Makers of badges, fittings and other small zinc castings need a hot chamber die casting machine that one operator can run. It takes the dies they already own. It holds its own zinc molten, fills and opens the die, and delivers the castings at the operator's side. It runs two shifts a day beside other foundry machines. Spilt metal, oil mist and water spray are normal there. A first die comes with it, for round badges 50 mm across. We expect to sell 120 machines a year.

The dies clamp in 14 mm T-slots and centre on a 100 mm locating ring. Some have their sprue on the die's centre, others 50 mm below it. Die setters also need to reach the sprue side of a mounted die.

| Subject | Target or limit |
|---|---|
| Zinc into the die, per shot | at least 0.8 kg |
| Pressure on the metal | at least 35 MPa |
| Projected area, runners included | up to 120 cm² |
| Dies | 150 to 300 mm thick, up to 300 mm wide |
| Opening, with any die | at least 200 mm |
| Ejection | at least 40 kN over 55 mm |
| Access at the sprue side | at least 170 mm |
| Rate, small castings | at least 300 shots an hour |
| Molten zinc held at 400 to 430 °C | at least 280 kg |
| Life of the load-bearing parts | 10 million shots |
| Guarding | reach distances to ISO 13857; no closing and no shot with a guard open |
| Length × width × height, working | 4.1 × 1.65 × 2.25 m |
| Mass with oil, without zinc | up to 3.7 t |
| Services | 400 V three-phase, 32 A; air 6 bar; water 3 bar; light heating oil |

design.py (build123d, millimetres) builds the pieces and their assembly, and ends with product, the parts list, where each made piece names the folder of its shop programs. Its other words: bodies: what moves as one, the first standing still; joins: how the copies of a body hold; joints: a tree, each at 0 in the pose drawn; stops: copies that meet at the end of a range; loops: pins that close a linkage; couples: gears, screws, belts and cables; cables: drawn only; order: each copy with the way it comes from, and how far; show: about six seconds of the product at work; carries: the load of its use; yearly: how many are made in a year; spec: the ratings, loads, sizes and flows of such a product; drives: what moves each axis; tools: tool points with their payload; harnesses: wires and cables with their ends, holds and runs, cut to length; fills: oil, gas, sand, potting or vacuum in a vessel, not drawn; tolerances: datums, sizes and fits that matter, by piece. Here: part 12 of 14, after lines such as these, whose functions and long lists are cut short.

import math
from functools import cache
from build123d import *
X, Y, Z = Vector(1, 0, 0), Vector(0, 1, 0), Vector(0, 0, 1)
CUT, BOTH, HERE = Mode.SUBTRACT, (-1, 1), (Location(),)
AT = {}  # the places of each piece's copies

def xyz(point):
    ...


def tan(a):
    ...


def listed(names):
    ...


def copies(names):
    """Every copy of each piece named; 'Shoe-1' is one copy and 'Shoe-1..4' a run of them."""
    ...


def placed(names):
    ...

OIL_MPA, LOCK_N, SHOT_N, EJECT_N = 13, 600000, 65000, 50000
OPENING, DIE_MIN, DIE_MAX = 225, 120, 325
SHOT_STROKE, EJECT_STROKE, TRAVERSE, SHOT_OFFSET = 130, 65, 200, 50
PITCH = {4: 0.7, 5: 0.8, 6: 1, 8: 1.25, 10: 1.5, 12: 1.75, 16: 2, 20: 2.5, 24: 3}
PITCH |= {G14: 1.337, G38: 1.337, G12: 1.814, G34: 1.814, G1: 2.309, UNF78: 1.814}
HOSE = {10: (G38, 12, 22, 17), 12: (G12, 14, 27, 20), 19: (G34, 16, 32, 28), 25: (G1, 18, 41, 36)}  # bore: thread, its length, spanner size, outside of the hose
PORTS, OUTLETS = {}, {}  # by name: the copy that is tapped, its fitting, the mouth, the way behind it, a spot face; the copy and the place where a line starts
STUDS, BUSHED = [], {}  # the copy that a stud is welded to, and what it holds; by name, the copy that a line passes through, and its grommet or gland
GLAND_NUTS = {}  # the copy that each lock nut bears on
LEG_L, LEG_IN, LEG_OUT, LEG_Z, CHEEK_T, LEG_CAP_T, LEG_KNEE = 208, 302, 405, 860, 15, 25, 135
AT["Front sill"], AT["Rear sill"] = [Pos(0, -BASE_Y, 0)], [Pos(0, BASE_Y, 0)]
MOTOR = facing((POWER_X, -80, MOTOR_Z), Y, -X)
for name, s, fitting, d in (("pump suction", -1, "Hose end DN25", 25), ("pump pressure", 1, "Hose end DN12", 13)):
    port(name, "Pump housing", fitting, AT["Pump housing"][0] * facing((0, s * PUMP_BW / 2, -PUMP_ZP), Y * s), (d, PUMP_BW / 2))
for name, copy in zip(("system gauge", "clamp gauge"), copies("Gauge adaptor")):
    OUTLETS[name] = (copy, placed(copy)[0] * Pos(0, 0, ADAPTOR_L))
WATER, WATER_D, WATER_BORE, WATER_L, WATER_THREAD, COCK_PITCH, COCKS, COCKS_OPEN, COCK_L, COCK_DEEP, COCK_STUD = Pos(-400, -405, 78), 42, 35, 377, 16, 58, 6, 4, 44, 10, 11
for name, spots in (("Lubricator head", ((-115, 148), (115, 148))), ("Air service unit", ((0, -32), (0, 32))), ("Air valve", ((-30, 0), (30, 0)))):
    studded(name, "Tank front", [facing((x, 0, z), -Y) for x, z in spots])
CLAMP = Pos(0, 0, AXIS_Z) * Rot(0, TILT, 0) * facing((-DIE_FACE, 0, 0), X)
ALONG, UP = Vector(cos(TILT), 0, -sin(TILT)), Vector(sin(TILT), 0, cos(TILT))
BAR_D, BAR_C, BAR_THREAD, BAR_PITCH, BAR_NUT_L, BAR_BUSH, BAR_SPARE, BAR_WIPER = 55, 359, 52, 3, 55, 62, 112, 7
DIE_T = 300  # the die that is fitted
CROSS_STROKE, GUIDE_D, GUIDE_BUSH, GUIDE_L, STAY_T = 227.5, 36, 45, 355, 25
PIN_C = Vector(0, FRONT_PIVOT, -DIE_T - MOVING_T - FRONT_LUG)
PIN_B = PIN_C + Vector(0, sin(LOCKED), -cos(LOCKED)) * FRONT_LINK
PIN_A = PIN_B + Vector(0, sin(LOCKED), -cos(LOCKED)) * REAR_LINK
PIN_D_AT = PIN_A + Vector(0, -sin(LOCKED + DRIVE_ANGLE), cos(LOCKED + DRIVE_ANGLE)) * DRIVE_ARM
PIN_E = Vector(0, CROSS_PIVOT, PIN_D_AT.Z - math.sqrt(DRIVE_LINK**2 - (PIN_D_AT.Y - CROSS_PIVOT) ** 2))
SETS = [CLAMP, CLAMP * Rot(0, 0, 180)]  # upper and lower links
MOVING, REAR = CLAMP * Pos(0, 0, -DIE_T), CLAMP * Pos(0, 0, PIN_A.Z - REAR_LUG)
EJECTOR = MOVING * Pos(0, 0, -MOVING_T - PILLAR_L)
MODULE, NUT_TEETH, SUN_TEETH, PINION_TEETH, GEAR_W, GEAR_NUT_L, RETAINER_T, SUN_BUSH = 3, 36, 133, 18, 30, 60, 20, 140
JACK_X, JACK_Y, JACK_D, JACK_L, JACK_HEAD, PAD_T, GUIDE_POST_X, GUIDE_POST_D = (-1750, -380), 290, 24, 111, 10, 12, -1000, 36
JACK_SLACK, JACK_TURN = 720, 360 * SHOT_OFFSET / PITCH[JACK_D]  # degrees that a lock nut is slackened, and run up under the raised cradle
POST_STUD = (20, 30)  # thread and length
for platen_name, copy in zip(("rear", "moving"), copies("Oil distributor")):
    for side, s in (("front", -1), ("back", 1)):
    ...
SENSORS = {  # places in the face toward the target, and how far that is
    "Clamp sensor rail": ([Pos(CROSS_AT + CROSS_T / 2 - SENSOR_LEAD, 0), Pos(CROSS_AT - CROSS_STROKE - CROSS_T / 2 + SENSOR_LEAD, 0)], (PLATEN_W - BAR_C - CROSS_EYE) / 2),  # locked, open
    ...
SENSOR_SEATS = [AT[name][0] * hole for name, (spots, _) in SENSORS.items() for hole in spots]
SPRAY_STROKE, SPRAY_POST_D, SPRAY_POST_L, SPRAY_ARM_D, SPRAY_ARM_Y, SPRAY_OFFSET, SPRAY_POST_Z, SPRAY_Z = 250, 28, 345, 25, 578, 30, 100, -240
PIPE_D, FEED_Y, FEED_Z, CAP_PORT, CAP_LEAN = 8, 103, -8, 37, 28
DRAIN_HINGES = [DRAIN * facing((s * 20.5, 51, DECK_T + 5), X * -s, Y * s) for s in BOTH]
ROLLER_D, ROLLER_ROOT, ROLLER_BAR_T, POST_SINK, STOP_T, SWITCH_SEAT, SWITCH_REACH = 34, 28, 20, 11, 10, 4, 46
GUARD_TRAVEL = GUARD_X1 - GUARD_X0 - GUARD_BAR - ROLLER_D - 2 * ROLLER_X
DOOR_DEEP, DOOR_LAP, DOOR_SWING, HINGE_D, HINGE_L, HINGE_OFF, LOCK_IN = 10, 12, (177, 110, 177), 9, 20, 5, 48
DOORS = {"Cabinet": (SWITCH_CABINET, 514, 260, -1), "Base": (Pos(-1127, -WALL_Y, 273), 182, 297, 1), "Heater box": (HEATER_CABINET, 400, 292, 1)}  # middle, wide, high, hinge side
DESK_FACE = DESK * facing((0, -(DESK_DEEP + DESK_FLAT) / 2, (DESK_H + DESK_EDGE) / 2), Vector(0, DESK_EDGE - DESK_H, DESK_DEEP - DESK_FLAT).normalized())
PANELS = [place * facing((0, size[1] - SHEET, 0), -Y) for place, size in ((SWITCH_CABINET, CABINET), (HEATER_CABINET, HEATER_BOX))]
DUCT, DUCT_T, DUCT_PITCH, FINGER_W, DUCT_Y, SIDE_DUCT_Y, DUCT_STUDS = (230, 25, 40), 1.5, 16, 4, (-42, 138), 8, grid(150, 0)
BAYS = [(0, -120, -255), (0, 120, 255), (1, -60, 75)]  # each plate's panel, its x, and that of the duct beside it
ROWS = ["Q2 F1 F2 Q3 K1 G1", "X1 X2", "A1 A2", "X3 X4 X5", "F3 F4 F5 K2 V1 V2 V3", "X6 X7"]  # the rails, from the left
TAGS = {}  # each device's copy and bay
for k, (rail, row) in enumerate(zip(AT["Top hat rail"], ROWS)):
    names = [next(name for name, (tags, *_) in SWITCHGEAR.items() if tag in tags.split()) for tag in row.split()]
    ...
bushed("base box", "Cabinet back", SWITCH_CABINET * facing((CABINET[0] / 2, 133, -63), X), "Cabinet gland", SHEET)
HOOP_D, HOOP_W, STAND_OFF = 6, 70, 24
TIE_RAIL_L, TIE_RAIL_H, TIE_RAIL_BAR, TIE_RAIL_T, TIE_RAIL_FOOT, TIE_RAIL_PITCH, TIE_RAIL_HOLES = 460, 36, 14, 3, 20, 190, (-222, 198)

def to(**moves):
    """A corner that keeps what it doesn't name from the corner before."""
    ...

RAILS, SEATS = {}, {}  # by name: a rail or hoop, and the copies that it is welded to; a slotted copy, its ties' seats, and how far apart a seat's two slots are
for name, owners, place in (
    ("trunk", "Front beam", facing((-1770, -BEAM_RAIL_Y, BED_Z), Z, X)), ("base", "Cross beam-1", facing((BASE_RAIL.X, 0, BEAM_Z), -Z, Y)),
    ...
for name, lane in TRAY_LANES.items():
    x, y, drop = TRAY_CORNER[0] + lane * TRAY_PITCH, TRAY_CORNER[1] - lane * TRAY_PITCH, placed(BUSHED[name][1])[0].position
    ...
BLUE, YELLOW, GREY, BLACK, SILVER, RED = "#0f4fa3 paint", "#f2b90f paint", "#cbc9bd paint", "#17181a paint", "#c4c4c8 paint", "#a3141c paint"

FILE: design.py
# ---- Motion
bodies = {"frame": []} | {name: copies(names) for name, names in {
    "cradle": """Cradle foot, Cradle web, Cradle flange, Cradle rib, Cradle tie, Cradle screen, Wear strip, Wear strip screw, Hood arm, Toggle hood, Hood wing, Hood screw, Hood window frame, Hood pane, Hood pane screw,
        Nozzle sensor bracket, Sensor rail screw-7..8, Limit sensor-7, Sensor nut-7, Sensor nut-14""",
    "fixed platen": """Fixed platen, Tie bar, Tie bar nut, Nut lock screw, Key screw, Shoe-1..2, Shoe screw-1..4, Gib-1..2, Gib screw-1..4, Cover die, Sprue bush, Die guide pin, T nut-1..4,
        Die clamp screw-1..4, Sprayer post, Sprayer arm, Cross block, Cross block bolt, Sprayer cylinder, Sprayer valve, Sprayer screw""",
    "traverse rods": "Traverse rod, Traverse piston seal, Traverse washer, Traverse nut",
    "rear platen": """Rear platen, Shoe-5..6, Shoe screw-9..12, Gib-3..4, Gib screw-5..8, Toggle pin-1, Toggle pin-4, Keeper plate-1..2, Keeper plate-7..8, Keeper bolt-1..4, Keeper bolt-13..16,
        Guide rod, Guide rod stay, Guide rod nut, Clamp cylinder head, Clamp barrel, Clamp cylinder cap, Clamp tie rod, Clamp tie nut, Retainer spacer, Retainer plate,
        Retainer screw, Gear guard, Tail guard, Gear guard screw, Orbit motor, Orbit motor screw, Stay bush, Rod wiper-1, Rod seal-1, Rod bush-1, Clamp barrel ring, Oil distributor-1, Distributor screw-1..2, Triple hose clamp-4,
        Sensor box-3, Sensor box screw-1..2, Clamp sensor rail, Height sensor bracket, Sensor rail screw-1..2, Sensor rail screw-5..6, Limit sensor-1..2, Limit sensor-5..6, Sensor nut-1..2, Sensor nut-5..6, Sensor nut-8..9, Sensor nut-12..13,
        Stroke transducer, Transducer screw""",
    "sun gear": "Sun gear, Sun gear bush",
    "pinion": "Pinion, Pinion screw, Orbit motor shaft",
    "crosshead": "Crosshead, Crosshead bush, Crosshead nut, Crosshead pin, Pin set screw-3..4, Clamp piston, Clamp piston seal, Clamp piston rod, Rod ring-1, Piston set screw-1, Position magnet, Magnet screw",
    "moving platen": """Moving platen, Platen bush, Toggle bush-3, Toggle bush-6, Shoe-3..4, Shoe screw-5..8, Ejector pillar, Pillar nut, Ejector head, Ejector barrel, Ejector cap,
        Ejector tie rod, Ejector tie nut, Ejector die, Spreader, Die back plate, Die riser, Riser screw, Die screw, T nut-5..8, Die clamp screw-5..8, Bar wiper, Rod wiper-2, Rod seal-2, Rod bush-2,
        Ejector barrel ring, Oil distributor-2, Distributor screw-3..4, Ejector sensor rail, Sensor rail screw-3..4, Limit sensor-3..4, Sensor nut-3..4, Sensor nut-10..11""",
    "upper rear link": "Rear link-1, Toggle bush-1..2, Link pin-1, Pin set screw-1",
    "lower rear link": "Rear link-2, Toggle bush-4..5, Link pin-2, Pin set screw-2",
    "upper front links": "Front link-1..2, Toggle pin-2..3, Keeper plate-3..6, Keeper bolt-5..12",
    "lower front links": "Front link-3..4, Toggle pin-5..6, Keeper plate-9..12, Keeper bolt-17..24",
    "upper drive link": "Drive link-1, Drive link bush-1..2",
    "lower drive link": "Drive link-2, Drive link bush-3..4",
    "ejector": "Ejector piston, Ejector piston seal, Ejector piston rod, Ejector yoke, Push rod, Push rod nut, Die push plate, Die pin plate, Pin plate screw, Ejector pin, Yoke bush, Rod ring-2, Piston set screw-2",
    "plunger": "Shot piston, Shot piston seal, Shot piston rod, Plunger coupling, Trip arm, Trip rod, Trip rod nut, Plunger, Plunger ring, Plunger rod, Rod ring-3, Piston set screw-3, Coupling lock screw",
    "sprayer rod": "Sprayer rod, Spray nozzle",
    "pump rotor": "Motor shaft, Jaw coupling, Coupling screw, Pump shaft",
    "front door": """Front door, Roller bar-1, Roller bar-3, Door roller-1, Door roller-3, Door roller-5, Door roller-7, Door window frame-1, Door pane-1, Door pane screw-1..4,
        Door filler-1, Door filler-3, Door actuator-1, Actuator screw-1..2, Door link, Door link screw, Door carriage,
        Name plate, Warning plate-1, Door handle-1, Handle screw-1..2, Safety edge-1, Edge strip-1, Edge bolt-1..2, Edge nut-1..2, Chain screw-3""",
    "rear door": """Rear door, Roller bar-2, Roller bar-4, Door roller-2, Door roller-4, Door roller-6, Door roller-8, Door window frame-2, Door pane-2, Door pane screw-5..8,
        Door filler-2, Door filler-4, Door actuator-2, Actuator screw-3..4, Warning plate-2, Door handle-2, Handle screw-3..4, Safety edge-2, Edge strip-2, Edge bolt-3..4, Edge nut-3..4, Chain screw-4""",
    "cabinet door": "Cabinet door, Hinge eye half-1..2, Lock body-1, Lock nut-1, Cabinet seal",
    "base door": "Base door, Hinge eye half-3..4, Lock body-2, Lock nut-2",
    "heater box door": "Heater box door, Hinge eye half-5..6, Lock body-3, Lock nut-3, Heater box seal, Heat controller, Touch screen, Screen screw, Emergency stop-2, Contact block-13",
    "cabinet lock": "Lock cam-1",
    "base lock": "Long lock cam",
    "heater box lock": "Lock cam-2",
    "main switch": "Main switch knob",
    "chute flap": "Chute flap, Flap strip, Flap screw",
    "sight flap": "Sight flap, Sight flap handle",
    "drain lid": "Drain lid, Hinge eye half-7..8",
    **{f"{body} {k + 1}": f"{name}-{k + 1}" for body, name in (("jack screw", "Jack screw"), ("jack nut", "Jack lock nut"), ("gear nut", "Gear nut"), ("cock", "Cock handle")) for k in range(len(AT[name]))},
}.items()}


def body_of(copy):
    return next((name for name, members in bodies.items() if copy in members), "frame")


for owner, fitting, _, _, _ in PORTS.values():
    bodies[body_of(owner)].append(fitting)
for copy, owner in [*[entry[::-1] for entry in BUSHED.values()], *GLAND_NUTS.items(), *[(copy, owners[0]) for copy, owners in RAILS.values()]]:
    bodies[body_of(owner)].append(copy)
for k, (owner, _) in enumerate(STUDS, 1):
    bodies[body_of(owner)] += [f"Weld stud-{k}", f"Stud nut-{k}"]


def way(place):
    """The direction of a place's z."""
    return Plane(place).z_dir


def joint(name, kind, parent, body, at, axis, travel=None, **more):
    return {"name": name, "type": kind, "on": parent, "moves": body, "at": xyz(at), "axis": xyz(axis), **({"range": list(travel)} if travel else {}), **more}


def stop(name, at, pair):
    return {"joint": name, "at": at, "between": copies(pair)}


def drive(name, by, rated, peak, speed):
    return {"joint": name, "by": copies(by), "rated": rated, "peak": peak, "speed": speed, "brake": False}


joints = [
    joint("shot position", "slide", "frame", "cradle", AT["Cradle post"][0], Z, (0, SHOT_OFFSET), after={"traverse": TRAVERSE}),
    joint("traverse", "slide", "frame", "traverse rods", AT["Traverse barrel"][0], -ALONG, (0, TRAVERSE)),
    joint("carriage", "slide", "cradle", "fixed platen", AT["Shoe"][0], -ALONG, (0, TRAVERSE)),
    joint("die height", "slide", "fixed platen", "rear platen", REAR, ALONG, (DIE_T - DIE_MAX, DIE_T - DIE_MIN), after={"clamp": CROSS_STROKE}),
    joint("sun gear", "hinge", "rear platen", "sun gear", AT["Sun gear"][0], ALONG),
    joint("pinion", "hinge", "rear platen", "pinion", AT["Pinion"][0], ALONG),
    joint("clamp", "slide", "rear platen", "crosshead", AT["Crosshead"][0], -ALONG, (0, CROSS_STROKE)),
    joint("platen", "slide", "rear platen", "moving platen", MOVING, -ALONG, (0, OPENING)),
    joint("ejector", "slide", "moving platen", "ejector", EJECTOR, ALONG, (0, EJECT_STROKE), after={"clamp": CROSS_STROKE}),
    joint("shot", "slide", "frame", "plunger", AT["Foot block"][0], -Z, (0, SHOT_STROKE)),
    joint("sprayer", "slide", "fixed platen", "sprayer rod", AT["Sprayer rod"][0], -UP, (0, SPRAY_STROKE), after={"clamp": CROSS_STROKE}),
    joint("pump", "hinge", "frame", "pump rotor", MOTOR, Y),
    joint("chute flap", "hinge", "frame", "chute flap", AT["Chute flap"][0], -X, (0, 40), holds_by="load"),
    joint("sight flap", "hinge", "frame", "sight flap", AT["Sight flap"][0], -X, (0, 113), holds_by="hand"),
    joint("drain lid", "hinge", "frame", "drain lid", DRAIN_HINGES[0], -X, (0, 169), holds_by="hand"),
    joint("main switch", "hinge", "frame", "main switch", AT["Main switch"][0], -X, (0, 90), holds_by=copies("Main switch, Main switch knob")),
]
loops = [{"between": ["fixed platen", "traverse rods"], "type": "slot", "at": xyz(AT["Traverse rod"][0]), "axis": xyz(Y), "along": xyz(UP)}]
couples = [
    {"follows": "sun gear", "drive": "gear nut 1", "ratio": -NUT_TEETH / SUN_TEETH, "between": copies("Sun gear, Gear nut-1")},
    {"follows": "pinion", "drive": "sun gear", "ratio": -SUN_TEETH / PINION_TEETH, "between": copies("Pinion, Sun gear")},
]
stops = [
    stop("shot position", 0, "Cradle foot-1, Cradle post-1"), stop("shot position", SHOT_OFFSET, "Cradle foot-1, Post collar-1"),
    stop("traverse", 0, "Sprue bush, Nozzle"), stop("traverse", TRAVERSE, "Traverse rod-1, Traverse gland-1"),
    stop("clamp", 0, "Clamp piston, Clamp cylinder head"), stop("clamp", CROSS_STROKE, "Clamp piston, Clamp cylinder cap"),
    stop("ejector", 0, "Ejector piston, Ejector cap"), stop("ejector", EJECT_STROKE, "Ejector piston, Ejector head"),
    stop("shot", 0, "Shot piston, Shot cylinder cap"), stop("shot", SHOT_STROKE, "Shot piston, Foot block"),
]
for side, links in zip(("upper", "lower"), SETS):
    joints += [
        joint(f"{side} rear link", "hinge", "rear platen", f"{side} rear link", links * Pos(PIN_A), Y),
        joint(f"{side} knee", "hinge", f"{side} rear link", f"{side} front links", links * Pos(PIN_B), Y),
        joint(f"{side} drive link", "hinge", "crosshead", f"{side} drive link", links * Pos(PIN_E), Y),
    ]
    loops += [
        {"between": [f"{side} drive link", f"{side} rear link"], "at": xyz(links * Pos(PIN_D_AT)), "axis": xyz(Y)},
        {"between": [f"{side} front links", "moving platen"], "at": xyz(links * Pos(PIN_C)), "axis": xyz(Y)},
    ]
for k, (jack, nut) in enumerate(zip(AT["Jack screw"], AT["Gear nut"]), 1):
    joints += [joint(f"jack screw {k}", "hinge", "frame", f"jack screw {k}", jack, Z), joint(f"gear nut {k}", "hinge", "rear platen", f"gear nut {k}", nut, ALONG)]
    joints.append(joint(f"jack nut {k}", "screw", f"jack screw {k}", f"jack nut {k}", jack, Z, (-JACK_SLACK, JACK_TURN), pitch=PITCH[JACK_D], after={"traverse": TRAVERSE, "shot position": SHOT_OFFSET}))
    stops += [stop(f"jack nut {k}", -JACK_SLACK, f"Jack lock nut-{k}, Jack screw-{k}"), stop(f"jack nut {k}", JACK_TURN, f"Jack lock nut-{k}, Cradle foot-{2 - k % 2}")]
    couples += [
        {"follows": f"jack screw {k}", "drive": "shot position", "ratio": -360 / PITCH[JACK_D], "between": [f"Jack screw-{k}", f"Cradle foot-{2 - k % 2}"]},
        {"follows": f"gear nut {k}", "drive": "die height", "ratio": 360 / BAR_PITCH, "between": [f"Gear nut-{k}", f"Tie bar-{k}"]},
    ]
for k, name in enumerate(("front door", "rear door"), 1):
    joints.append(joint(name, "slide", "frame", name, AT["Door runner"][k + 1], -X, (0, GUARD_TRAVEL)))
    stops += [stop(name, 0, f"Door roller-{k + 6}, Door stop-{k + 2}"), stop(name, GUARD_TRAVEL, f"Door roller-{k + 4}, Door stop-{k}")]
for k, (name, (_, _, _, side)) in enumerate(DOORS.items()):
    door, lock = f"{name.lower()} door", f"{name.lower()} lock"
    joints += [
        joint(door, "hinge", "frame", door, AT["Hinge pin half"][2 * k], Z * side, (0, DOOR_SWING[k]), after={lock: 90}, lifts_off=True),
        joint(lock, "hinge", door, lock, AT["Lock body"][k], way(AT["Lock body"][k]), (0, 90)),
    ]
for k, place in enumerate(AT["Cock body"], 1):
    joints.append(joint(f"cock {k}", "hinge", "frame", f"cock {k}", place, -way(place), (0, 90) if k <= COCKS_OPEN else (-90, 0), holds_by=[f"Cock body-{k}", f"Cock handle-{k}"]))
# The locking force builds up in the platen's last 1.0 mm, as bars, links and platens give. With friction of 0.1 at the pins it asks 37 kN of the crosshead at most.
drives = [  # the cylinders' peak is the relief valve's setting
    drive("clamp", "Clamp barrel, Clamp piston", 40000, 40500, 175),
    drive("ejector", "Ejector barrel, Ejector piston", EJECT_N, EJECT_N, 140),
    drive("shot", "Shot barrel, Shot piston", SHOT_N, 65300, 1000),
    drive("traverse", "Traverse barrel-1, Traverse rod-1", 30000, 30100, 30),
    drive("die height", "Orbit motor, Orbit motor shaft", 20000, 25000, 0.5),  # 108 N m at the reducing valve's 50 bar, 20 rpm at the throttle's 3.2 L/min
    drive("sprayer", "Sprayer cylinder, Sprayer rod", 410, 480, 500),
    drive("front door", "Door cylinder, Door carriage", 32, 47, 400),
    drive("pump", "Motor housing, Motor shaft", 49, 110, 8700),
]
CYCLE = [  # seconds, moves
    (0.5, {"shot": SHOT_STROKE}),
    (0.5, {"shot": 0}),
    (1.2, {"traverse": TRAVERSE, "front door": GUARD_TRAVEL}),
    (1.0, {"clamp": CROSS_STROKE}),
    (0.5, {"ejector": EJECT_STROKE, "chute flap": 40}),
    (0.6, {"ejector": 0, "chute flap": 0, "sprayer": SPRAY_STROKE}),
    (0.6, {"sprayer": 0, "die height": DIE_T - DIE_MAX}),
    (0.8, {"die height": 0, "front door": 0}),
    (0.8, {"clamp": 0}),  # the die closes only behind a shut door
    (0.6, {"traverse": 0}),
]
show, pose = [], dict.fromkeys(("shot position", "traverse", "die height", "clamp", "pump"), 0)
for seconds, moves in CYCLE:
    pose = pose | moves | {"pump": pose["pump"] + 720}
    show.append({"move": pose, "seconds": seconds})


# ---- Joins
def join(kind, *pairs):
    """'A / B' joins A's copies to B's in turn; 'A // B' gives each of B's copies an equal run of A's."""
    found = []
    for pair in pairs:
        a, b = copies(pair.split("/")[0]), copies(pair.split("/")[-1])
        found += [[copy, b[k * len(b) // len(a) if "//" in pair else k % len(b)], kind] for k, copy in enumerate(a)]
    return found


SILLS, BEAMS, TANK_SIDES, GUARD_DOORS = "Front sill, Rear sill", "Front beam, Rear beam", "Tank front, Tank rear", "Front door, Rear door"
joins = (
    join("weld",  # base
         f"Pocket rib, Levelling nut, {TANK_SIDES}, Gauge post, Wall post, Front wall, Rear wall, Leg end plate, Leg cheek, Leg face / {SILLS}",
         "Floor tie, Motor plate, Tank floor, Housing arm / Front sill", "Floor tie, Motor plate, Tank floor / Rear sill",
         f"{TANK_SIDES}, Gauge post, Wall post, Front wall, Rear wall, Leg cheek, Leg gusset, Jack pad, Cradle post / {BEAMS}",
         "Cross beam, Tank lid, Bulkhead, Gauge bracket / Front beam", "Cross beam, Tank lid, Bulkhead / Rear beam",
         "Tank end, Tank partition, Tank baffle / Tank floor", "Tank end, Tank partition / Tank front", "Tank end, Tank partition, Large tank socket-1, Tank socket, Dip pipe-2..3 / Tank rear",
         "Large tank socket-2, Dip pipe-1 / Tank end", "Tank end, Tank partition / Tank lid",
         "Bulkhead / Front wall", "Bulkhead / Rear wall", "Bulkhead / Chute", "Bulkhead / Chute flap rod",
         "Leg end plate / Floor tie", "Leg end plate, Leg cheek, Leg cap / Leg face", "Leg end plate, Leg cheek, Leg cap / Leg back", "Leg gusset / Leg cheek",
         "Accumulator shelf, Heater box rail / Leg face-2", "Triple hose clamp-1..3 / Rear beam", "Triple hose clamp-4 / Rear platen",
         "Water main / Front sill", "Water main / Rear sill", "Pipe socket / Water pipe")
    + join("weld",  # what the cables are tied to
           "Cable tray / Tank end", *[f"{copy} / {owner}" for copy, owners in RAILS.values() for owner in owners])
    + join("weld", *[f"Weld stud-{k} / {owner}" for k, (owner, _) in enumerate(STUDS, 1)])
    + join("weld",  # cradle
           "Cradle foot, Cradle flange, Cradle rib / Cradle web", "Cradle rib / Cradle foot", "Cradle tie, Cradle screen / Cradle web-1", "Cradle tie, Cradle screen / Cradle web-2", "Cradle flange / Cradle screen",
           "Hood arm // Cradle web")
    + join("weld",  # furnace
           "Furnace rail / Rail end", "Furnace rail / Rail tie", "Rail jack nut, Rail spacer / Furnace rail",
           "Furnace front, Furnace rear, Nozzle end wall, Burner end wall, Wheel fork / Furnace floor",
           "Furnace front, Furnace rear, Nozzle end wall, Burner end wall, Furnace collar / Furnace deck",
           "Nozzle end wall, Burner end wall, Sight flap bracket / Furnace front", "Nozzle end wall, Burner end wall / Furnace rear",
           "Furnace shelf, Burner nut / Burner end wall", "Flue nut / Furnace deck", "Flue / Flue flange", "Probe bracket-2 / Furnace collar", "Sight flap rod, Sight flap spacer / Sight flap bracket", "Sight flap handle / Sight flap",
           "Hinge pin half-7..8 / Drain flange", "Hinge eye half-7..8 / Drain lid")
    + join("weld",  # guards and cabinets
           "Guard rail / Guard post", "Guard rail / Closing post", "Guard rail / Guard stile", "Door runner / Guard rail", f"Roller bar, Door filler / {GUARD_DOORS}", "Side guard / Nozzle guard",
           "Door link / Front door", "Hood wing / Toggle hood", "Tail guard / Gear guard",
           "Cabinet back / Cabinet front", "Heater box back / Heater box front", "Desk end / Desk shell",
           "Hinge pin half-1..6 // Cabinet front, Front wall, Heater box front", "Hinge eye half-1..6 // Cabinet door, Base door, Heater box door")
    + join("press",
           "Platen bush, Toggle bush-3, Toggle bush-6 / Moving platen", "Toggle bush-1..2, Toggle bush-4..5 // Rear link", "Drive link bush // Drive link", "Crosshead bush / Crosshead", "Sun gear bush / Sun gear",
           "Sprue bush, Die guide pin / Cover die", "Spreader / Ejector die", "Shot sleeve, Nozzle / Gooseneck", "Wheel fork // Wheel axle", "Jack pin / Jack pad",
           "Rod bush / Clamp cylinder head, Ejector head", "Traverse rod bush / Traverse gland", "Shot rod bush / Foot block", "Stay bush // Guide rod stay", "Yoke bush / Ejector yoke",
           "Bar wiper / Moving platen", "Frame dowel / Injection frame", *[f"{bush} / {owner}" for owner, bush in BUSHED.values() if "Grommet" in bush])
    + join("glue",  # the lining is set in mortar
           "Floor lining, Front lining, Rear lining, Nozzle end lining, Burner end lining / Furnace floor, Furnace front, Furnace rear, Nozzle end wall, Burner end wall",
           "Roof lining / Furnace deck", "Front lining, Rear lining / Flame shield",
           "Name plate / Front door", f"Safety edge, Warning plate / {GUARD_DOORS}", "Cabinet seal, Heater box seal / Cabinet door, Heater box door")
    + join("crimp", "Pipe fitting-5..14 // Outer bridge pipe, Inner bridge pipe, Cap pipe, Pilot pipe", "Large pipe fitting / Return pipe", "System gauge dial, Shot gauge dial / System gauge, Shot gauge")
    + join("clamp", "Nozzle heater / Nozzle", "End stop // Top hat rail", "Duct cover / Wiring duct", "Heat controller / Heater box door",
           *[f"{TAGS[tag][0]} / Top hat rail-{k}" for k, row in enumerate(ROWS, 1) for tag in row.split()])
    + join("rests", "Furnace wheel / Furnace rail", "Pot / Furnace deck", "Gooseneck dowel / Gooseneck")
)


# ---- Order of assembly
def put(names, side=None, travel=600):
    """Each piece's copies come from this side, from each of these sides in turn, or along their own z."""
    steps = []
    for entry in listed(names):
        sides = {}
        for k, copy in enumerate(copies(entry)):
            name, number = copy.split("-")
            towards = way(AT[name][int(number) - 1]) if side is None else side if isinstance(side, Vector) else side[k % len(side)]
            sides.setdefault(tuple(xyz(towards)), []).append(copy)
        steps += [{"put": found, "from": list(towards), "travel": travel} for towards, found in sides.items()]
    return steps


def tucked(names, out, sides=None, travel=400):
    """Each copy comes in from the side, or along its own x, and then goes home along its own z."""
    steps = []
    for k, copy in enumerate(copies(names)):
        name, number = copy.split("-")
        plane = Plane(AT[name][int(number) - 1])
        steps += led(copy, plane.z_dir * out, (sides[k % len(sides)] if sides else plane.x_dir) * travel)
    return steps


def unit(names, side, travel=600):
    return [{"put": copies(names), "from": xyz(side), "travel": travel}]


def led(names, *moves):
    return [{"put": copies(names), "path": [xyz(move) for move in moves]}]


def group(name, steps, *moves):
    return [{"group": name, "steps": steps}, {"put": [f"@{name}"], "path": [xyz(move) for move in moves]}]


def pinned(n):
    keepers = [step for k in (2 * n - 1, 2 * n) for step in led(f"Keeper plate-{k}", Plane(AT["Keeper plate"][k - 1]).x_dir * 10, way(AT["Keeper plate"][k - 1]) * 400)]
    return put(f"Toggle pin-{n}") + keepers + put(f"Keeper bolt-{4 * n - 3}..{4 * n}")


def fitted(owners):
    """The fittings, plugs and cartridges are screwed into the ports of these pieces."""
    return [step for owner, fitting, _, _, _ in PORTS.values() if owner in copies(owners) for step in put(fitting, travel=REACH.get(fitting.split("-")[0], 20))]


def studs_on(owners):
    return [step for k, (owner, _) in enumerate(STUDS, 1) if owner in copies(owners) for step in put(f"Weld stud-{k}", travel=20)]


def nuts_on(names, *moves):
    """The nuts that hold these pieces, or the earth wire of this name, on their studs; they come straight down, or by these moves."""
    nuts = [f"Stud nut-{k}" for k, (_, held) in enumerate(STUDS, 1) if held in ([names] if names in OUTLETS else copies(names))]
    return [step for nut in nuts for step in (led(nut, *moves) if moves else put(nut, travel=20))]


def gland_nuts(owners):
    return ", ".join(nut for nut, owner in GLAND_NUTS.items() if owner in copies(owners))


def held_on(owners):
    """The rails and hoops that are welded to these pieces."""
    return ", ".join(copy for copy, (first, *_) in RAILS.values() if first in copies(owners))


def rails_on(owners, side=None):
    return put(held_on(owners), side, 20) if held_on(owners) else []


def bushes_in(owners):
    return [step for owner, bush in BUSHED.values() if owner in copies(owners) for step in put(bush, travel=20)]


def equipped(panel):
    """Ducts go in through the door and are tucked behind its frame; each plate is built up on the bench and follows."""
    plane, steps = Plane(PANELS[panel]), []
    for k, (_, _, side) in [bay for bay in enumerate(BAYS, 1) if bay[1][0] == panel]:
        for duct, aside in ((f"Wiring duct-{k + 3}", plane.y_dir * -60 - plane.x_dir * side / 10), (f"Wiring duct-{k + 6}", plane.y_dir * -SIDE_DUCT_Y - plane.x_dir * side / 3)):
            way_in = (plane.z_dir * 60, aside, plane.z_dir * 400)
            steps += led(duct, *way_in) + nuts_on(duct, *way_in)
    for k in [k for k, bay in enumerate(BAYS, 1) if bay[0] == panel]:
        bench = put(f"Mounting plate-{k}, Top hat rail-{2 * k - 1}..{2 * k}, Wiring duct-{k}, Rail screw-{4 * k - 3}..{4 * k}, Rail screw-{2 * k + 11}..{2 * k + 12}", travel=100)
        for n in (2 * k - 1, 2 * k):
            bench += put(", ".join([f"End stop-{2 * n - 1}", *[TAGS[tag][0] for tag in ROWS[n - 1].split()], f"End stop-{2 * n}"]), plane.x_dir, 300)
        steps += put(f"Plate spacer-{4 * k - 3}..{4 * k}", travel=20) + group(f"plate {k}", bench, plane.z_dir * 400) + nuts_on(f"Mounting plate-{k}")
    return steps


def covered(panel):
    """The ducts' covers go on when the panel is wired; they pass in front of the switchgear."""
    plane, steps = Plane(PANELS[panel]), []
    for k, (_, _, side) in [bay for bay in enumerate(BAYS, 1) if bay[1][0] == panel]:
        steps += put(f"Duct cover-{k}", travel=300) + led(f"Duct cover-{k + 3}", plane.z_dir * (100, 85)[panel], plane.y_dir * -40 - plane.x_dir * side / 10, plane.z_dir * 400)
        steps += led(f"Duct cover-{k + 6}", plane.z_dir * 60, plane.y_dir * -SIDE_DUCT_Y - plane.x_dir * side / 3 * (panel == 0), plane.z_dir * 400)
    return steps


def packed(head, wiper, seal, bush):
    """A cylinder head with its wiper and seal, and the bush pressed in from the oil side."""
    outer = way(placed(bush)[0])
    return put(f"{head}, {seal}, {wiper}", outer) + put(bush, -outer)


def traverse(k):
    head = packed(f"Traverse gland-{k}", f"Traverse wiper-{k}", f"Traverse rod seal-{k}", f"Traverse rod bush-{k}") + put(f"Traverse ring-{2 * k - 1}")
    return (
        group(f"traverse barrel {k}", put(f"Traverse barrel-{k}, Traverse ring-{2 * k}"), ALONG * 900) + group(f"traverse gland {k}", head, ALONG * -15, OUT[k - 1] * 400)
        + group(f"traverse piston {k}", put(f"Traverse rod-{k}, Traverse piston seal-{k}"), ALONG * 900) + group(f"traverse cap {k}", put(f"Traverse cap-{k}, Traverse cap ring-{k}", -ALONG), ALONG * 900)
    )


def guard_frame(k):
    """The frame and its panel are built on the bench."""
    bars = f"Guard post-{k}, Closing post-{k}, Guard rail-{k}, Guard rail-{k + 2}, Guard stile-{k}, Door runner-{k}, Door runner-{k + 2}"
    fittings = studs_on("Rail panel-1") + put("Door valve") + nuts_on("Door valve") + unit("Door cylinder, Door carriage", -Y) + put("Door cylinder screw")
    panel = put(f"Rail panel-{k}") + fittings * (k == 1)
    return group(f"guard frame {k}", put(bars, OUT[k - 1]) + rails_on(f"Guard rail-{k}", OUT[k - 1]), OUT[k - 1] * 600) + group(f"rail panel {k}", panel, OUT[k - 1] * 600)


OUT, PAIRS_OUT = (-Y, Y), (-Y, -Y, Y, Y)
REACH = {"Fast shot valve": 125, "Shot throttle": 80} | dict.fromkeys(listed("Relief valve, Dump valve, Bleed valve, Check valve"), 40) | {"Pipe fitting": 11, "Oil elbow": 8, "Grease nipple": 8}
BENCH_FITTINGS = [entry[1] for name, entry in PORTS.items() if "feed way" in name or "frame water" in name]  # they go into the injection frame before it is set up
base = (
    put("Front sill, Floor tie, Water main, Rear sill", Y) + put("Pocket rib, Levelling nut", OUT) + put("Housing arm", -Y)
    + tucked("Levelling bolt", 25, OUT)
    + put("Motor plate, Tank floor, Tank end, Tank partition, Tank baffle, Tank front, Tank rear, Dip pipe, Gauge post, Wall post, Tank lid, Front wall, Rear wall, Bulkhead, Chute", Z)
    + group("chute flap", put("Chute flap, Flap strip, Flap screw"), Z * 600)
    + put("Chute flap rod", X) + put("Front beam", -Y) + put("Rear beam", Y) + put("Cross beam, Leg cheek, Leg end plate, Leg back", Z, 900) + put("Leg face", OUT)
    + put("Leg cap, Leg gusset, Jack pad, Cradle post, Gauge bracket", Z) + put("Accumulator shelf, Heater box rail", Y) + put("Hinge pin half-3..4", -Y)
    + put("Large tank socket, Tank socket, Triple hose clamp-1..3") + put("Cable tray", -X) + rails_on(f"{BEAMS}, Cross beam, Leg face, Leg end plate")
    + studs_on("Tank front, Tank end, Tank partition, Tank lid, Bulkhead, Wall post, Leg face")
    + bushes_in(BEAMS) + led(BUSHED["drop sensor entry"][1], X * -45, Y * 20, Z * -420) + fitted("Water main, Tank end") + tucked("Agent can", 40, [-Y], 700) + put("Air inlet") + put(copies("Panel nut")[-1], travel=20) + nuts_on("Agent can")
    + put("Sensor box-1") + tucked("Sensor box-2", 110, [-Y]) + put("Supply inlet, Fuel filter") + nuts_on("Sensor box-1, Supply inlet, Fuel filter") + nuts_on("base earth")
    + nuts_on("Sensor box-2", X * -110, Y * -400)
    + led("Suction strainer", Plane(AT["Dip pipe"][0]).z_dir * -20, X * 350, Z * 155, Y * 650) + put("Manhole gasket, Manhole cover, Manhole bolt, Filler breather, Oil level gauge, Valve manifold, Manifold screw")
    + fitted("Valve manifold, Large tank socket, Tank socket") + put("Low pressure valve, Creep valve, Throttle valve, Guard valve, Reducing valve, Pilot check valve")
    + put("Unloading valve body, Valve body, Sandwich screw, Stack screw")
    + put("Drop sensor-1", -Y) + led("Drop sensor screw-1..2", Z * -30, Y * -200)
)
cradle = group(
    "cradle",
    put("Cradle foot-1, Cradle web-1, Cradle tie, Cradle web-2", Z) + put("Cradle foot-2", -Z) + put("Cradle rib, Cradle screen", Z) + rails_on("Cradle foot") + put("Cradle flange, Wear strip, Wear strip screw", UP) + put("Hood arm")
    + [step for k in (1, 2, 3, 4) for step in group(f"jack {k}", put(f"Jack screw-{k}, Jack lock nut-{k}", Z, 150), Z * -200)],
    Z * 600,
) + tucked("Post collar, Post nut", POST_STUD[1] + 2, OUT, 200) + put("Jack pin", OUT)
ejector_die = (
    put("Ejector die, Spreader", ALONG) + group("ejector set", put("Die pin plate, Ejector pin, Die push plate, Pin plate screw", -ALONG), ALONG * -300)
    + put("Die riser, Riser screw, Die back plate, Die screw", -ALONG)
)
moving_platen = (
    put("Moving platen, Platen bush", -ALONG) + rails_on("Moving platen") + put("Bar wiper, Toggle bush-3, Toggle bush-6, Shoe-3..4, Shoe screw-5..8") + put("T nut-5..8", PAIRS_OUT)
    + group("ejector die", ejector_die, ALONG * 400) + put("Die clamp screw-5..8") + fitted("Ejector die")
    + put("Push rod, Ejector pillar", -ALONG) + group("yoke", put("Ejector yoke, Yoke bush"), ALONG * -600) + put("Push rod nut, Ejector piston rod", -ALONG)
    + group("ejector head", packed("Ejector head", "Rod wiper-2", "Rod seal-2", "Rod bush-2"), ALONG * -600)
    + put("Pillar nut, Ejector barrel ring-1, Rod ring-2, Ejector piston, Ejector piston seal", -ALONG) + put("Piston set screw-2", travel=30) + put("Ejector barrel, Ejector tie rod", -ALONG)
    + group("ejector cap", put("Ejector cap, Ejector barrel ring-2"), ALONG * -600) + put("Ejector tie nut") + fitted("Ejector head, Ejector cap")
)
crosshead = put("Crosshead, Crosshead bush, Position magnet, Magnet screw", ALONG)
rear_links = []
for k, (side, s) in enumerate((("upper", 1), ("lower", -1))):
    crosshead += group(f"{side} drive link", put(f"Drive link-{k + 1}, Drive link bush-{2 * k + 1}..{2 * k + 2}"), UP * s * 200) + put(f"Crosshead pin-{k + 1}, Pin set screw-{k + 3}")
    rear_links += (
        group(f"{side} rear link", put(f"Rear link-{k + 1}, Toggle bush-{3 * k + 1}..{3 * k + 2}"), UP * s * 300)
        + pinned(3 * k + 1) + put(f"Link pin-{k + 1}") + tucked(f"Pin set screw-{k + 1}", 18, [Y * s])
    )
clamp_cylinder = (
    packed("Clamp cylinder head", "Rod wiper-1", "Rod seal-1", "Rod bush-1") + group("sun gear", put("Sun gear, Sun gear bush"), ALONG * 200) + put("Clamp piston rod", ALONG, 800)
    + put("Clamp barrel ring-1, Rod ring-1, Clamp piston, Clamp piston seal", -ALONG) + put("Piston set screw-1") + put("Clamp barrel", -ALONG)
    + group("clamp cap", put("Clamp cylinder cap, Clamp barrel ring-2"), ALONG * -200)
)

rear_platen = (
    put("Rear platen", ALONG) + put("Triple hose clamp-4") + put("Guide rod", ALONG) + put("Shoe-5..6, Shoe screw-9..12") + group("crosshead", crosshead, ALONG * 400)
    + group("clamp cylinder", clamp_cylinder, ALONG * -800)
    + put("Clamp tie rod, Clamp tie nut, Crosshead nut") + rear_links
)
toggle = rear_platen + put("Front link") + pinned(2) + pinned(5) + put("Guide rod stay, Stay bush, Guide rod nut") + group("moving platen", moving_platen, ALONG * 600) + pinned(3) + pinned(6)
clamp = group(
    "clamp",
    put("Fixed platen, Shoe-1..2, Shoe screw-1..4") + put("T nut-1..4", PAIRS_OUT[::-1])
    + group("cover die", put("Cover die, Sprue bush", ALONG) + put("Die guide pin", -ALONG), ALONG * -300) + put("Die clamp screw-1..4") + fitted("Cover die")
    + put("Tie bar", -ALONG) + put("Tie bar nut, Nut lock screw") + put("Key screw", travel=30) + group("toggle", toggle, ALONG * -1800)
    + fitted("Clamp cylinder head") + put("Gear nut, Retainer spacer", -ALONG)
    + group("retainer plate", put("Retainer plate") + rails_on("Retainer plate"), ALONG * -600) + put("Retainer screw", -ALONG)
    + group("die height motor", unit("Orbit motor, Orbit motor shaft", -ALONG) + put("Pinion, Pinion screw"), ALONG * -400) + put("Orbit motor screw")
    + [step for k in (1, 2) for step in group(f"gear guard {k}", put(f"Gear guard-{k}, Tail guard-{k}", ALONG) + bushes_in(f"Tail guard-{k}") + put(gland_nuts(f"Tail guard-{k}"), travel=20), OUT[k - 1] * 400)] + put("Gear guard screw"),
    UP * 800,
) + put("Gib, Gib screw, Oil distributor, Distributor screw, Sensor box-3, Sensor box screw-1..2")
clamp += fitted("Fixed platen, Moving platen, Rear platen, Crosshead, Toggle pin, Crosshead pin, Clamp cylinder cap, Orbit motor")

for k, name in enumerate(SENSORS):
    sensors = range(2 * k + 1, 2 * k + 1 + len(SENSORS[name][0]))
    steps = put(name) + [step for n in sensors for step in put(f"Limit sensor-{n}, Sensor nut-{n}, Sensor nut-{n + len(SENSOR_SEATS)}", travel=90)]
    steps += (put("Stroke transducer", -Y, 90) + put("Transducer screw", travel=20)) * (k == 0)
    side = Y if name.startswith("Nozzle") else way(AT[name][0])
    clamp += group(name.lower(), steps, *[side * 20, ALONG * -20] * name.startswith("Ejector"), side * 400)
clamp += put("Sensor rail screw-1..6", travel=20) + tucked("Sensor rail screw-8, Sensor rail screw-7", 18, [-X], 60)
frame = (
    group("rails", put("Rail end, Furnace rail, Rail tie, Rail jack nut", Z) + put("Rail spacer", -Z), X * 1200) + put("Rail bolt", Z, 1000)
    + group("injection frame", put("Injection frame") + rails_on("Injection frame") + put(", ".join(BENCH_FITTINGS), travel=40), Z * 600)
    + put("Frame bolt, Frame dowel") + traverse(1) + traverse(2) + tucked("Gland screw-1..4", 61, [-Y]) + tucked("Gland screw-5..8", 61, [Y])
    + put("Traverse cap screw", ALONG, 900) + put("Traverse washer, Traverse nut", travel=50)
    + [step for step in fitted("Injection frame, Traverse cap") if step["put"][0] not in BENCH_FITTINGS] + put("Cap pipe, Inner bridge pipe, Outer bridge pipe") + put("Probe bracket-1, Probe bracket screw", X)
)
furnace = group(
    "furnace",
    put("Furnace floor, Furnace front, Furnace rear, Nozzle end wall, Burner end wall, Nozzle end lining", Z, 700) + put("Burner nut", travel=100)
    + led("Burner end lining", X * -15, Z * 700) + put("Floor lining", Z, 700) + group("side linings", put("Front lining, Flame shield, Rear lining", Y), Z * 700)
    + put("Roof lining", Z, 700) + group("deck", put("Furnace deck, Flue nut"), Z * 700) + put("Furnace collar, Pot", Z, 700)
    + put("Wheel fork, Furnace wheel", -Z) + put("Wheel axle, Flue flange, Flue, Flue bolt, Probe bracket-2", travel=800) + put("Furnace shelf", X) + rails_on("Furnace rear, Burner end wall")
    + put("Drain flange, Drain lid, Hinge eye half-7..8, Sight flap bracket, Sight flap spacer", -Y) + put("Hinge pin half-7..8", (-X, X)) + put("Drain bolt")
    + group("sight flap", put("Sight flap, Sight flap handle", -Y), Y * -200) + put("Sight flap rod", X),
    X * 335, Z * 12, X * 900,
) + tucked("Rail jack", 100, [X]) + unit("Burner body, Burner fan, Burner pump", X) + tucked("Burner bolt", 25.2, PAIRS_OUT) + put("Melt probe, Limit probe")
furnace += fitted("Burner body") + led("Wheel chock", X * 30, Z * 20, X * 400) + tucked("Chock bolt", 40, [X])
injection = (
    group("gooseneck", put("Gooseneck, Shot sleeve, Passage plug, Gooseneck heater, Gooseneck probe") + put("Nozzle, Nozzle heater", -ALONG) + put("Heater clamp screw"), X * 170, Z * 150, X * 305, Z * 650)
    + led("Gooseneck dowel", Z * 90, X * 400) + led("Gooseneck screw", Z * 130, X * 400)
    + group("plunger", put("Plunger, Plunger rod") + put("Plunger ring", -Z), Z * 78, X * 300, Z * 700)  # through the gooseneck's window, as under the fitted cylinder in service
    + led("Plunger coupling", X * 150, Z * 300) + put("Trip arm", X) + put("Trip rod")
    + group("foot block", packed("Foot block", "Shot wiper", "Shot rod seal", "Shot rod bush"), Z * 600)
    + put("Shot barrel ring-1, Shot piston rod, Rod ring-3, Shot piston, Shot piston seal, Piston set screw-3, Shot barrel, Shot tie rod")
    + group("shot cap", put("Shot cylinder cap, Shot barrel ring-2", -Z), Z * 600) + group("exhaust valve", put("Exhaust valve, Face ring-4", -Y), Y * 300)
    + put("Exhaust valve screw") + fitted("Foot block, Exhaust valve") + put("Return pipe", -X, 100)
    + [step for k in (1, 2) for step in group(f"shelf jack {k}", put(f"Shelf jack-{k}, Shelf jack nut-{k}", Z), Z * -60)]
    + put("Accumulator, Face ring-1..2") + group("head block", put("Head block") + fitted("Head block"), Z * 600) + put("Shot tie nut, Accumulator screw")
    + led("Trip rod nut", Z * -50, X * 300) + put("Coupling lock screw", travel=30)
    + group("gauge valve", put("Gauge valve, Face ring-3"), Y * -300) + put("Gauge valve screw") + unit("Shot gauge, Shot gauge dial", -Y) + unit("System gauge-3, System gauge dial-3", -X, 100)
    + put("Switch bracket, Switch bracket screw, Shot switch, Shot switch screw, Pilot pipe", X)
)
services = (
    group("pump set", put("Bell housing") + group("motor", unit("Motor housing, Motor shaft", -Y) + put("Jaw coupling"), Y * -300) + tucked("Motor bolt", 31)
          + unit("Pump housing, Pump shaft", Y) + tucked("Pump bolt", 28, (Z, -Z)) + put("Coupling screw"), Z * 20, X * -600)
    + put("Bell foot bolt", travel=280) + put("Oil cooler, Cooler bolt, Return filter, Filter bolt") + fitted("Pump housing, Oil cooler, Return filter")
    + [step for k in (1, 2) for step in unit(f"System gauge-{k}, System gauge dial-{k}", -Y)] + put("Gauge adaptor", travel=20)
    + put("Water elbow", -Y) + group("standpipe", put("Water pipe, Pipe socket, Water cap") + fitted("Pipe socket"), Z * 40, Y * -300)
    + [step for k in range(COCKS) for step in unit(f"Cock body-{k + 1}, Cock handle-{k + 1}", -X)]
    + unit("Lubricator head, Lubricator tank", -Y) + put("Air service unit, Air valve", -Y) + nuts_on("Lubricator head, Air service unit, Air valve")
    + fitted("Cock body, Fuel filter")
)
guards = (
    guard_frame(1) + guard_frame(2) + put("Guard post screw, Rail panel screw") + put("Door stop-3..4, Door stop screw-5..8", travel=60) + bushes_in("Rail panel")
    + put("Door switch", OUT) + tucked("Door switch screw", SWITCH_REACH + 10, PAIRS_OUT)
    + group("fixed guard", put("Nozzle guard") + put("Side guard", OUT) + rails_on("Side guard"), Z * 1300) + put("Side guard screw", travel=20)
    + put("Head cable bracket, Sensor box-4, Sensor box screw-3..4") + put("Door chain", OUT, 200) + put("Chain screw-1..2", travel=60)
    + group("hood", put("Toggle hood, Hood window frame") + put("Hood wing", OUT) + put("Hood pane, Hood pane screw", travel=100), UP * 800) + put("Hood screw", travel=20)
)
for k, door in enumerate(listed(GUARD_DOORS)):
    welded = f"{door}, Roller bar-{k + 1}, Roller bar-{k + 3}, Door filler-{k + 1}, Door filler-{k + 3}, {held_on(door)}" + ", Door link" * (k == 0)
    outer = f"Door window frame-{k + 1}, Door handle-{k + 1}, Edge strip-{k + 1}, Edge bolt-{2 * k + 1}..{2 * k + 2}, Warning plate-{k + 1}" + ", Name plate" * (k == 0)
    actuator, safety_edge = f"Door actuator-{k + 1}, Actuator screw-{2 * k + 1}..{2 * k + 2}", f"Safety edge-{k + 1}"
    inner = ", ".join(copy for copy in bodies[door.lower()] if copy not in copies(f"{welded}, {outer}, {safety_edge}, {actuator}, Door carriage, Door link screw, Chain screw"))
    guards += group(door.lower(), put(welded, -OUT[k]) + put(safety_edge, X) + put(outer, OUT[k]) + put(inner, -OUT[k]) + put(actuator, travel=60), X * -2400)
guards += led("Door link screw", Z * -30, X * -1300) + put("Chain screw-3..4", travel=12)
guards += tucked("Door stop-1..2, Door stop screw-1..4", 60, [-X], 2500) + put("Slow shot throttle, Shot valve body, Shot valve screw")
guards += put("Sprayer post, Cross block", UP) + put("Sprayer arm", -ALONG) + put("Cross block bolt", travel=30)
guards += unit("Sprayer cylinder, Sprayer valve, Sprayer rod, Spray nozzle", UP) + put("Sprayer screw", travel=30)
switch_cabinet = (
    put("Cabinet front") + studs_on("Cabinet front") + rails_on("Cabinet front") + group("cabinet back", put("Cabinet back") + studs_on("Cabinet back"), Y * 600) + put("Hinge pin half-1..2", -Y)
    + equipped(0) + bushes_in("Cabinet front, Cabinet back") + tucked(gland_nuts("Cabinet front, Cabinet back"), 42, [-Y]) + nuts_on("cabinet earth", Z * 42, Y * -400)
    + unit("Main switch, Main switch knob", -X) + put("Main switch screw") + tucked("Main switch nut", 80, [-Y]) + covered(0) + put("Alarm bell") + tucked("Panel nut-1", 42, [-Y])
)
heater_box = (
    put("Heater box front") + studs_on("Heater box front") + group("heater box back", put("Heater box back") + studs_on("Heater box back") + rails_on("Heater box back"), X * -600) + put("Hinge pin half-5..6", X)
    + equipped(1) + bushes_in("Heater box front") + tucked(gland_nuts("Heater box front"), 42, [X]) + nuts_on("heater box earth", Z * 42, Y * 30, X * 400) + covered(1)
)
cabinets = (
    put("Louvred housing", -Y) + put("Housing screw", travel=30)
    + group("cabinet", switch_cabinet, Z * 600) + tucked("Cabinet screw", 20, [-Y], 10) + tucked("Cabinet nut-1..2", 30, [Y], 1000) + put("Cabinet nut-3..4", travel=30)
    + group("heater box", heater_box, X * 800) + led("Heater box screw-1..2", X * 140, Y * 20, X * 400) + led("Heater box screw-3..4", X * 140, Y * -20, X * 400)
    + put("Desk bracket, Desk bolt", -Y) + bushes_in("Desk bracket") + put(gland_nuts("Desk bracket"), travel=20)
    + group("desk", put("Desk shell") + put("Desk end", (-X, X)) + put("Selector switch, Push button, Emergency stop-1") + led("Contact block-1..12", way(DESK_FACE) * -17, Y * 300), Y * -300) + put("Desk screw", travel=30)
)
for k, (name, cam) in enumerate(zip(DOORS, ("Lock cam-1", "Long lock cam", "Lock cam-2"))):
    lock = Plane(AT["Lock body"][k])
    leaf = put(f"{name} door, Hinge eye half-{2 * k + 1}..{2 * k + 2}", lock.z_dir) + studs_on(f"{name} door")
    if name != "Base":
        leaf += rails_on(f"{name} door") + put(f"{name} seal", -lock.z_dir) + nuts_on(f"{name.lower()} door earth") + put("Heat controller, Touch screen, Screen screw, Emergency stop-2, Contact block-13") * (name == "Heater box")
    leaf += put(f"Lock body-{k + 1}") + put(f"Lock nut-{k + 1}", -lock.z_dir)
    cabinets += led(cam, lock.x_dir * -14, lock.z_dir * 300) + group(f"{name.lower()} door", leaf, Z * 16, lock.z_dir * 300)
    cabinets[-1]["aside"] = {copies(cam)[0]: xyz(lock.z_dir * -18)}  # the cam goes into the lock from behind once the door hangs


# ---- Lines
def line(d, finish, *points):
    """A cable or hose through points on the frame, or on the body named before them. It may start and end at a named outlet; an axis gives a point its direction."""
    body, spots = "frame", []
    for point in points:
        if isinstance(point, Axis):
            spots.append((body, point.position, point.direction))
        elif not isinstance(point, str):
            spots.append((body, spot_of(point), None))
        elif point in OUTLETS:
            copy, mouth = OUTLETS[point]
            body = body_of(copy)
            spots.append((body, mouth.position, way(mouth) * (-1 if spots else 1)))
        else:
            body = point
    ways = [spot[2] or (after[1] - before[1]).normalized() for before, spot, after in zip(spots[:1] + spots, spots, spots[1:] + spots[-1:])]
    return {"d": d, "finish": finish, "through": [[body, xyz(spot), xyz(towards)] for (body, spot, _), towards in zip(spots, ways)]}


def spot_of(point, out=0):
    """A point; or the one this far out from a named outlet."""
    return (OUTLETS[point][1] * Pos(0, 0, out)).position if isinstance(point, str) else Vector(*xyz(point))


def through(name, *heights):
    """Points on the axis of a grommet or gland."""
    return [(placed(BUSHED[name][1])[0] * Pos(0, 0, z)).position for z in heights]


def run(d, *corners):
    """Straight lengths between corners, bent at a radius of three diameters."""
    points = [spot_of(corners[0])]
    for corner in corners[1:]:
        point = Vector(*(dict(zip("xyz", points[-1])) | corner).values()) if isinstance(corner, dict) else spot_of(corner)
        points += [point] * ((point - points[-1]).length > 0.2)
    legs = [b - a for a, b in zip(points, points[1:])]
    wants = [0] + [3 * d * tan(min(a.get_angle(b), 150) / 2) for a, b in zip(legs, legs[1:])] + [0]
    shares = [min(1, 0.98 * leg.length / (a + b + 0.001)) for leg, a, b in zip(legs, wants, wants[1:])]
    bends = [
        Axis(points[k] + leg.normalized() * s * wants[k] * min(shares[k - 1 : k + 1]), leg)
        for k in range(1, len(legs)) for s, leg in zip(BOTH, legs[k - 1 :]) if wants[k] > 0.05
    ]
    first, last = [corners[k] if isinstance(corners[k], str) else Axis(points[k], legs[k]) for k in (0, -1)]
    return [first, *bends, last]


def laid(d, finish, *corners):
    return line(d, finish, *run(d, *corners))


def hose(dn, *points):
    return line(HOSE[dn][3], "black rubber", *points)


def oil_tube(*points):
    return line(4, "#d8d2b8 plastic", *points)


def via(*points, side=1):
    """Points given in the clamp's frame; side -1 takes them across to the front."""
    return [CLAMP * Pos(side * x, y, z) for x, y, z in points]


RUBBER, BRAID = "black rubber", "stainless steel"
cables = []
# Oil: tank, strainer, pump, manifold; from its valves to each cylinder; back through cooler and filter. The shot cylinder has its own two ways back to the tank.
cables += [
    hose(25, "strainer", "pump suction"),
    hose(12, "pump pressure", (-2650, 150, 425), (-2510, 175, 572), (-2280, 188, 578), "pressure"),
    hose(19, "tank", (-2032, 385, 575), (-2010, 500, 520), (-1880, 520, 445), (-1600, 440, 428), (-1100, 435, 430), (-780, 490, 405), "cooler in"),
    hose(19, "cooler out", "filter in"),
    hose(19, "filter out", "filter return"),
    hose(19, "shot tank", (-275, 400, 1490), (-300, 475, 1200), (-305, 495, 700), (-330, 515, 520), (-400, 485, 445), (-475, 405, 425), (-620, 380, 405), (-1150, 386, 400), "shot return"),
    hose(25, "exhaust", (-175, 380, 1300), (-250, 480, 1080), (-250, 495, 700), (-255, 490, 340), (-400, 420, 150), (-700, 395, 135), "exhaust return"),
    line(5, RUBBER, "system test", (-2142, -188, 588), "system gauge"),
    line(5, RUBBER, "clamp test", (-1895, -115, 615), (-1915, -190, 650), (-2020, -215, 662), (-2105, -212, 680), "clamp gauge"),
]
# Lubrication: each distributor meters oil to eight points. The lower platen bushes pass theirs on to the shoes, and the crosshead pins theirs through the drive links.
cables += [
    line(6, RUBBER, *run(6, "lubricator oil", to(z=345), *through("oil entry", 40, -20), *through("oil exit", -20, 70)), (-1570, -305, 765),
         "rear platen", *via((-285, -200, -1355), (-262, 100, -1398), (-235, 275, -1400)), "rear oil in"),
    line(6, RUBBER, "rear oil on", *via((-150, 278, -1290), (-255, 235, -1266), (-262, 60, -1245)), (-1606, -275, 1060), (-1480, -280, 1005),
         "moving platen", (-1330, -280, 985), *via((-275, -60, -560), (-268, 120, -450), (-225, 276, -432)), "moving oil in"),
]
for side, s, k in (("front", -1, 2), ("back", 1, 1)):
    cables += [
        oil_tube(f"rear oil {side} 1", *via((170, 268, -1350), (226, 266, -1286), (232, 215, -1276), (232, 0, -1276), (230, -185, -1277), side=s), f"{side} shoe oil"),
        oil_tube(f"rear oil {side} 2", *via((125, 268, -1330), (143, 245, -1255), (143, 125, -1140), side=s), "crosshead", *via((125, 30 + s * 20, -1024), (68, s * 55, -1022), side=s), f"crosshead pin-{k} oil"),
        oil_tube(f"rear oil {side} 3", *via((115, 268, -1320), (138, 248, -1245), (138, 135, -1125), side=s), "crosshead", *via((142, 62, -992), side=s), f"{side} guide oil"),
        oil_tube(f"moving oil {side} 3", *via((215, 268, -372), (252, 242, -375), side=s), f"upper {side} bush oil"),
        oil_tube(f"moving oil {side} 4", *via((215, 268, -350), (256, 230, -350), (254, 0, -358), side=s), f"lower {side} bush oil"),
    ]
cables += [
    oil_tube("rear oil back 4", *via((100, 268, -1308), (127, 240, -1220)), "toggle pin-1 oil"),
    oil_tube("rear oil front 4", *via((-100, 272, -1304), (-125, 238, -1266), (-127, 0, -1274), (-127, -170, -1255), (-127, -215, -1170)), "toggle pin-4 oil"),
    oil_tube("moving oil back 1", *via((100, 270, -428), (127, 234, -492), (127, 184, -580)), "toggle pin-3 oil"),
    oil_tube("moving oil back 2", *via((120, 268, -415), (142, 240, -520)), "upper front links", *via((142, 225, -680), (130, 202, -850)), "toggle pin-2 oil"),
    oil_tube("moving oil front 1", *via((-150, 266, -420), (-215, 245, -464), (-220, 0, -462), (-195, -100, -475), (-135, -165, -550)), "toggle pin-6 oil"),
    oil_tube("moving oil front 2", *via((-160, 266, -412), (-224, 245, -464), (-228, 0, -464), (-200, -95, -490), (-138, -140, -590)),
             "lower front links", *via((-137, -155, -690), (-130, -195, -850)), "toggle pin-5 oil"),
]

# Water: supply main, standpipe and cocks; through cooler, platen, die halves and both sides of the frame to the return main
# No hose comes near the melt: the frame's four lines are steel pipe 8 x 1, each in one length from fitting to fitting.


def water(*points):
    return line(15, "#17306e plastic", *points)


def under_cradle(x):
    """The last corners of a hose that leaves the base over the rear beam."""
    return [to(x=x, y=205), to(z=578), to(y=342), to(z=680)]


DIE_HOSES = {  # outlet: its lane, and the loop that gives it slack for opening, traverse and shot position together
    "ejector die water out": (-527, (-705, 350, 845), "moving platen", (-750, 290, 1070)), "ejector die water in": (-544, (-770, 330, 795), "moving platen", (-750, 270, 925)),
    "cover die water out": (-493, "fixed platen", (-615, 320, 1020)), "cover die water in": (-510, (-595, 315, 810), "fixed platen", (-625, 270, 925)),
    "upper platen water out": (-476, "fixed platen", (-550, 340, 990)), "lower platen water out": (-459, "fixed platen", (-535, 265, 795), (-500, 345, 890)),
}
for name, start in zip(DIE_HOSES, ("ejector die drain", "cock outlet 4", "cover die drain", "cock outlet 3", "platen drain", "cock outlet 2")):
    x, *slack = DIE_HOSES[name]
    first = [to(y=-150), to(x=x, y=-10), *under_cradle(x)] if "cock" in start else [to(z=340), (x, 205, 480), *under_cradle(x)[1:]]
    cables.append(water(*run(15, start, *first), *slack, name))
cables += [
    water("lower platen water in", (-440, -336, 885), (-490, -338, 965), (-430, -336, 1042), "upper platen water in"),
    water(*run(15, "cock outlet 1", to(y=-220), spot_of("cooler water in", 180), "cooler water in")),
    water(*run(15, "cooler drain", to(z=150), (-450, 10, 175), spot_of("cooler water out", 180), "cooler water out")),
    line(8, BLUE, *run(8, "standpipe", spot_of("standpipe", 14), (-280, -372, 525), (-214, -372, 570), to(z=LEG_Z - 20)), (-226, -345, 890), (-262, -285, 898), (-276, -245, 918), "front frame water in"),
    laid(PIPE_D, BLUE, "rear frame supply", to(z=180), (-305, 248, 400), to(z=905), spot_of("rear frame water in", 35), "rear frame water in"),
    laid(PIPE_D, BLUE, "rear frame drain", to(z=375), (-430, -60, 420), (-322, 215, 420), (-305, 235, 500), to(z=880), spot_of("rear frame water out", 35), "rear frame water out"),
    laid(PIPE_D, BLUE, "front frame drain", to(z=400), (-305, -235, 400), to(z=850), (-285, -225, 895), spot_of("front frame water out", 35), "front frame water out"),
]
# Fuel: light oil, through the fire valve and filter to the burner's pump
cables.append(laid(12, BRAID, "fuel out", to(x=40), to(x=140, y=330), to(x=260, z=340), to(x=spot_of("burner fuel").X), to(z=spot_of("burner fuel").Z), "burner fuel"))


# ---- Wiring: harnesses and how they are laid
STANDS = {"M12": 40, "M12 power": 46, "M23": 64, "Micro-Fit": 8, "pluggable 3.81": 10, "ring": 11, "ferrule": 5, "screw": 2}  # from an end's mouth to its free length
ANGLED = {"M12": (24.5, 7.3), "M23": (38.4, 14)}  # an angled plug's cable leaves so far out, and so far aside
GLAND_GRIP, JACKET_IN, BEND = 8, 6, 4.2  # where a gland's seal lies; how far the jacket reaches into a cabinet; the least radius, in diameters, at which a cable is laid
ALONG_RAIL, MID_RAIL = (-215, -72, 72, 215), (-150, -50, 50, 150)  # ties, clear of a rail's feet
harnesses, NODES = [], {}  # NODES: for each end and hold of the harness in hand, where its free length starts, and which way


def harness(name, after):
    harnesses.append({"name": name, "after": copies(after)[-1], "ends": {}, "holds": {}, "runs": [], "wires": [], "cables": []})
    NODES.clear()


def stand_of(by):
    return next((STANDS[kind] for kind in sorted(STANDS, reverse=True) if by.startswith(kind)), 0)


def terminate(name, by, copy, at, out, exit=None, **more):
    """A plug or terminal of the harness in hand. An angled plug's cable leaves along exit."""
    harnesses[-1]["ends"][name] = {**({"on": copy} if copy else {}), "by": by, "at": xyz(at), "out": xyz(out), **({"exit": xyz(exit)} if exit else {}), **more}
    high, aside = ANGLED[by.split()[0]] if exit else (stand_of(by), 0)
    NODES[name] = Axis(at + out * high + (exit or out) * aside, exit or out)
    return name


def plug(name, by, exit=None, **more):
    """An end at the outlet of this name."""
    copy, mouth = OUTLETS[name]
    row = {"row": xyz(Plane(mouth).x_dir)} if by.startswith("ring") else {}
    return terminate(name, by, copy, mouth.position, way(mouth), exit, **row, **more)


def screws(name, copy, spots, by="ferrule"):
    """An end on several terminals of a device; spots are their mouths by number, as the device sees them."""
    mouths = {str(number): placed(copy)[0] * spot for number, spot in spots.items()}
    middle = sum((mouth.position for mouth in mouths.values()), Vector()) / len(mouths)
    return terminate(name, by, copy, middle, way(next(iter(mouths.values()))), pins={number: xyz(mouth) for number, mouth in mouths.items()})


def hold(at, along, **by):
    """A tie, gland or clamp; without any, a breakout."""
    holds = harnesses[-1]["holds"]
    name = f"{'tie' if 'tie' in by else by['by'].split('-')[0].split()[-1] if by else 'branch'} {len(holds) + 1}"
    holds[name], NODES[name] = {**by, "at": xyz(at), "along": xyz(along)}, Axis(xyz(at), along)
    return name


def tied(name, side, d, *spots):
    """Ties on the bar of a rail or hoop, so far from its middle; a bundle of diameter d lies on this side of it."""
    copy = RAILS[name][0]
    bar = Plane(placed(copy)[0])
    high, half = (STAND_OFF, HOOP_D / 2) if "hoop" in copy else (TIE_RAIL_H - TIE_RAIL_BAR / 2, (TIE_RAIL_BAR if abs(side.dot(bar.z_dir)) > 0.9 else TIE_RAIL_T) / 2)
    return [hold(bar.from_local_coords((spot, 0, high)) + side * (half + d / 2 + 0.1), bar.x_dir, tie=copy) for spot in spots]


def hooped(hoop, side, d, aside=0):
    return tied(hoop, side, d, aside)[0]


def seated(name, d, which=slice(None)):
    """Ties in a row of slotted seats."""
    copy, seats, _ = SEATS[name]
    return [hold(seat * Pos(0, 0, d / 2 + 0.1), Plane(seat).x_dir, tie=copy) for seat in seats[which]]


def gripped(name):
    """The gland of this name."""
    place = placed(BUSHED[name][1])[0]
    return hold(place * Pos(0, 0, GLAND_GRIP), way(place), by=BUSHED[name][1])


def bundle(*diameters):
    return 1.2 * math.hypot(*diameters)
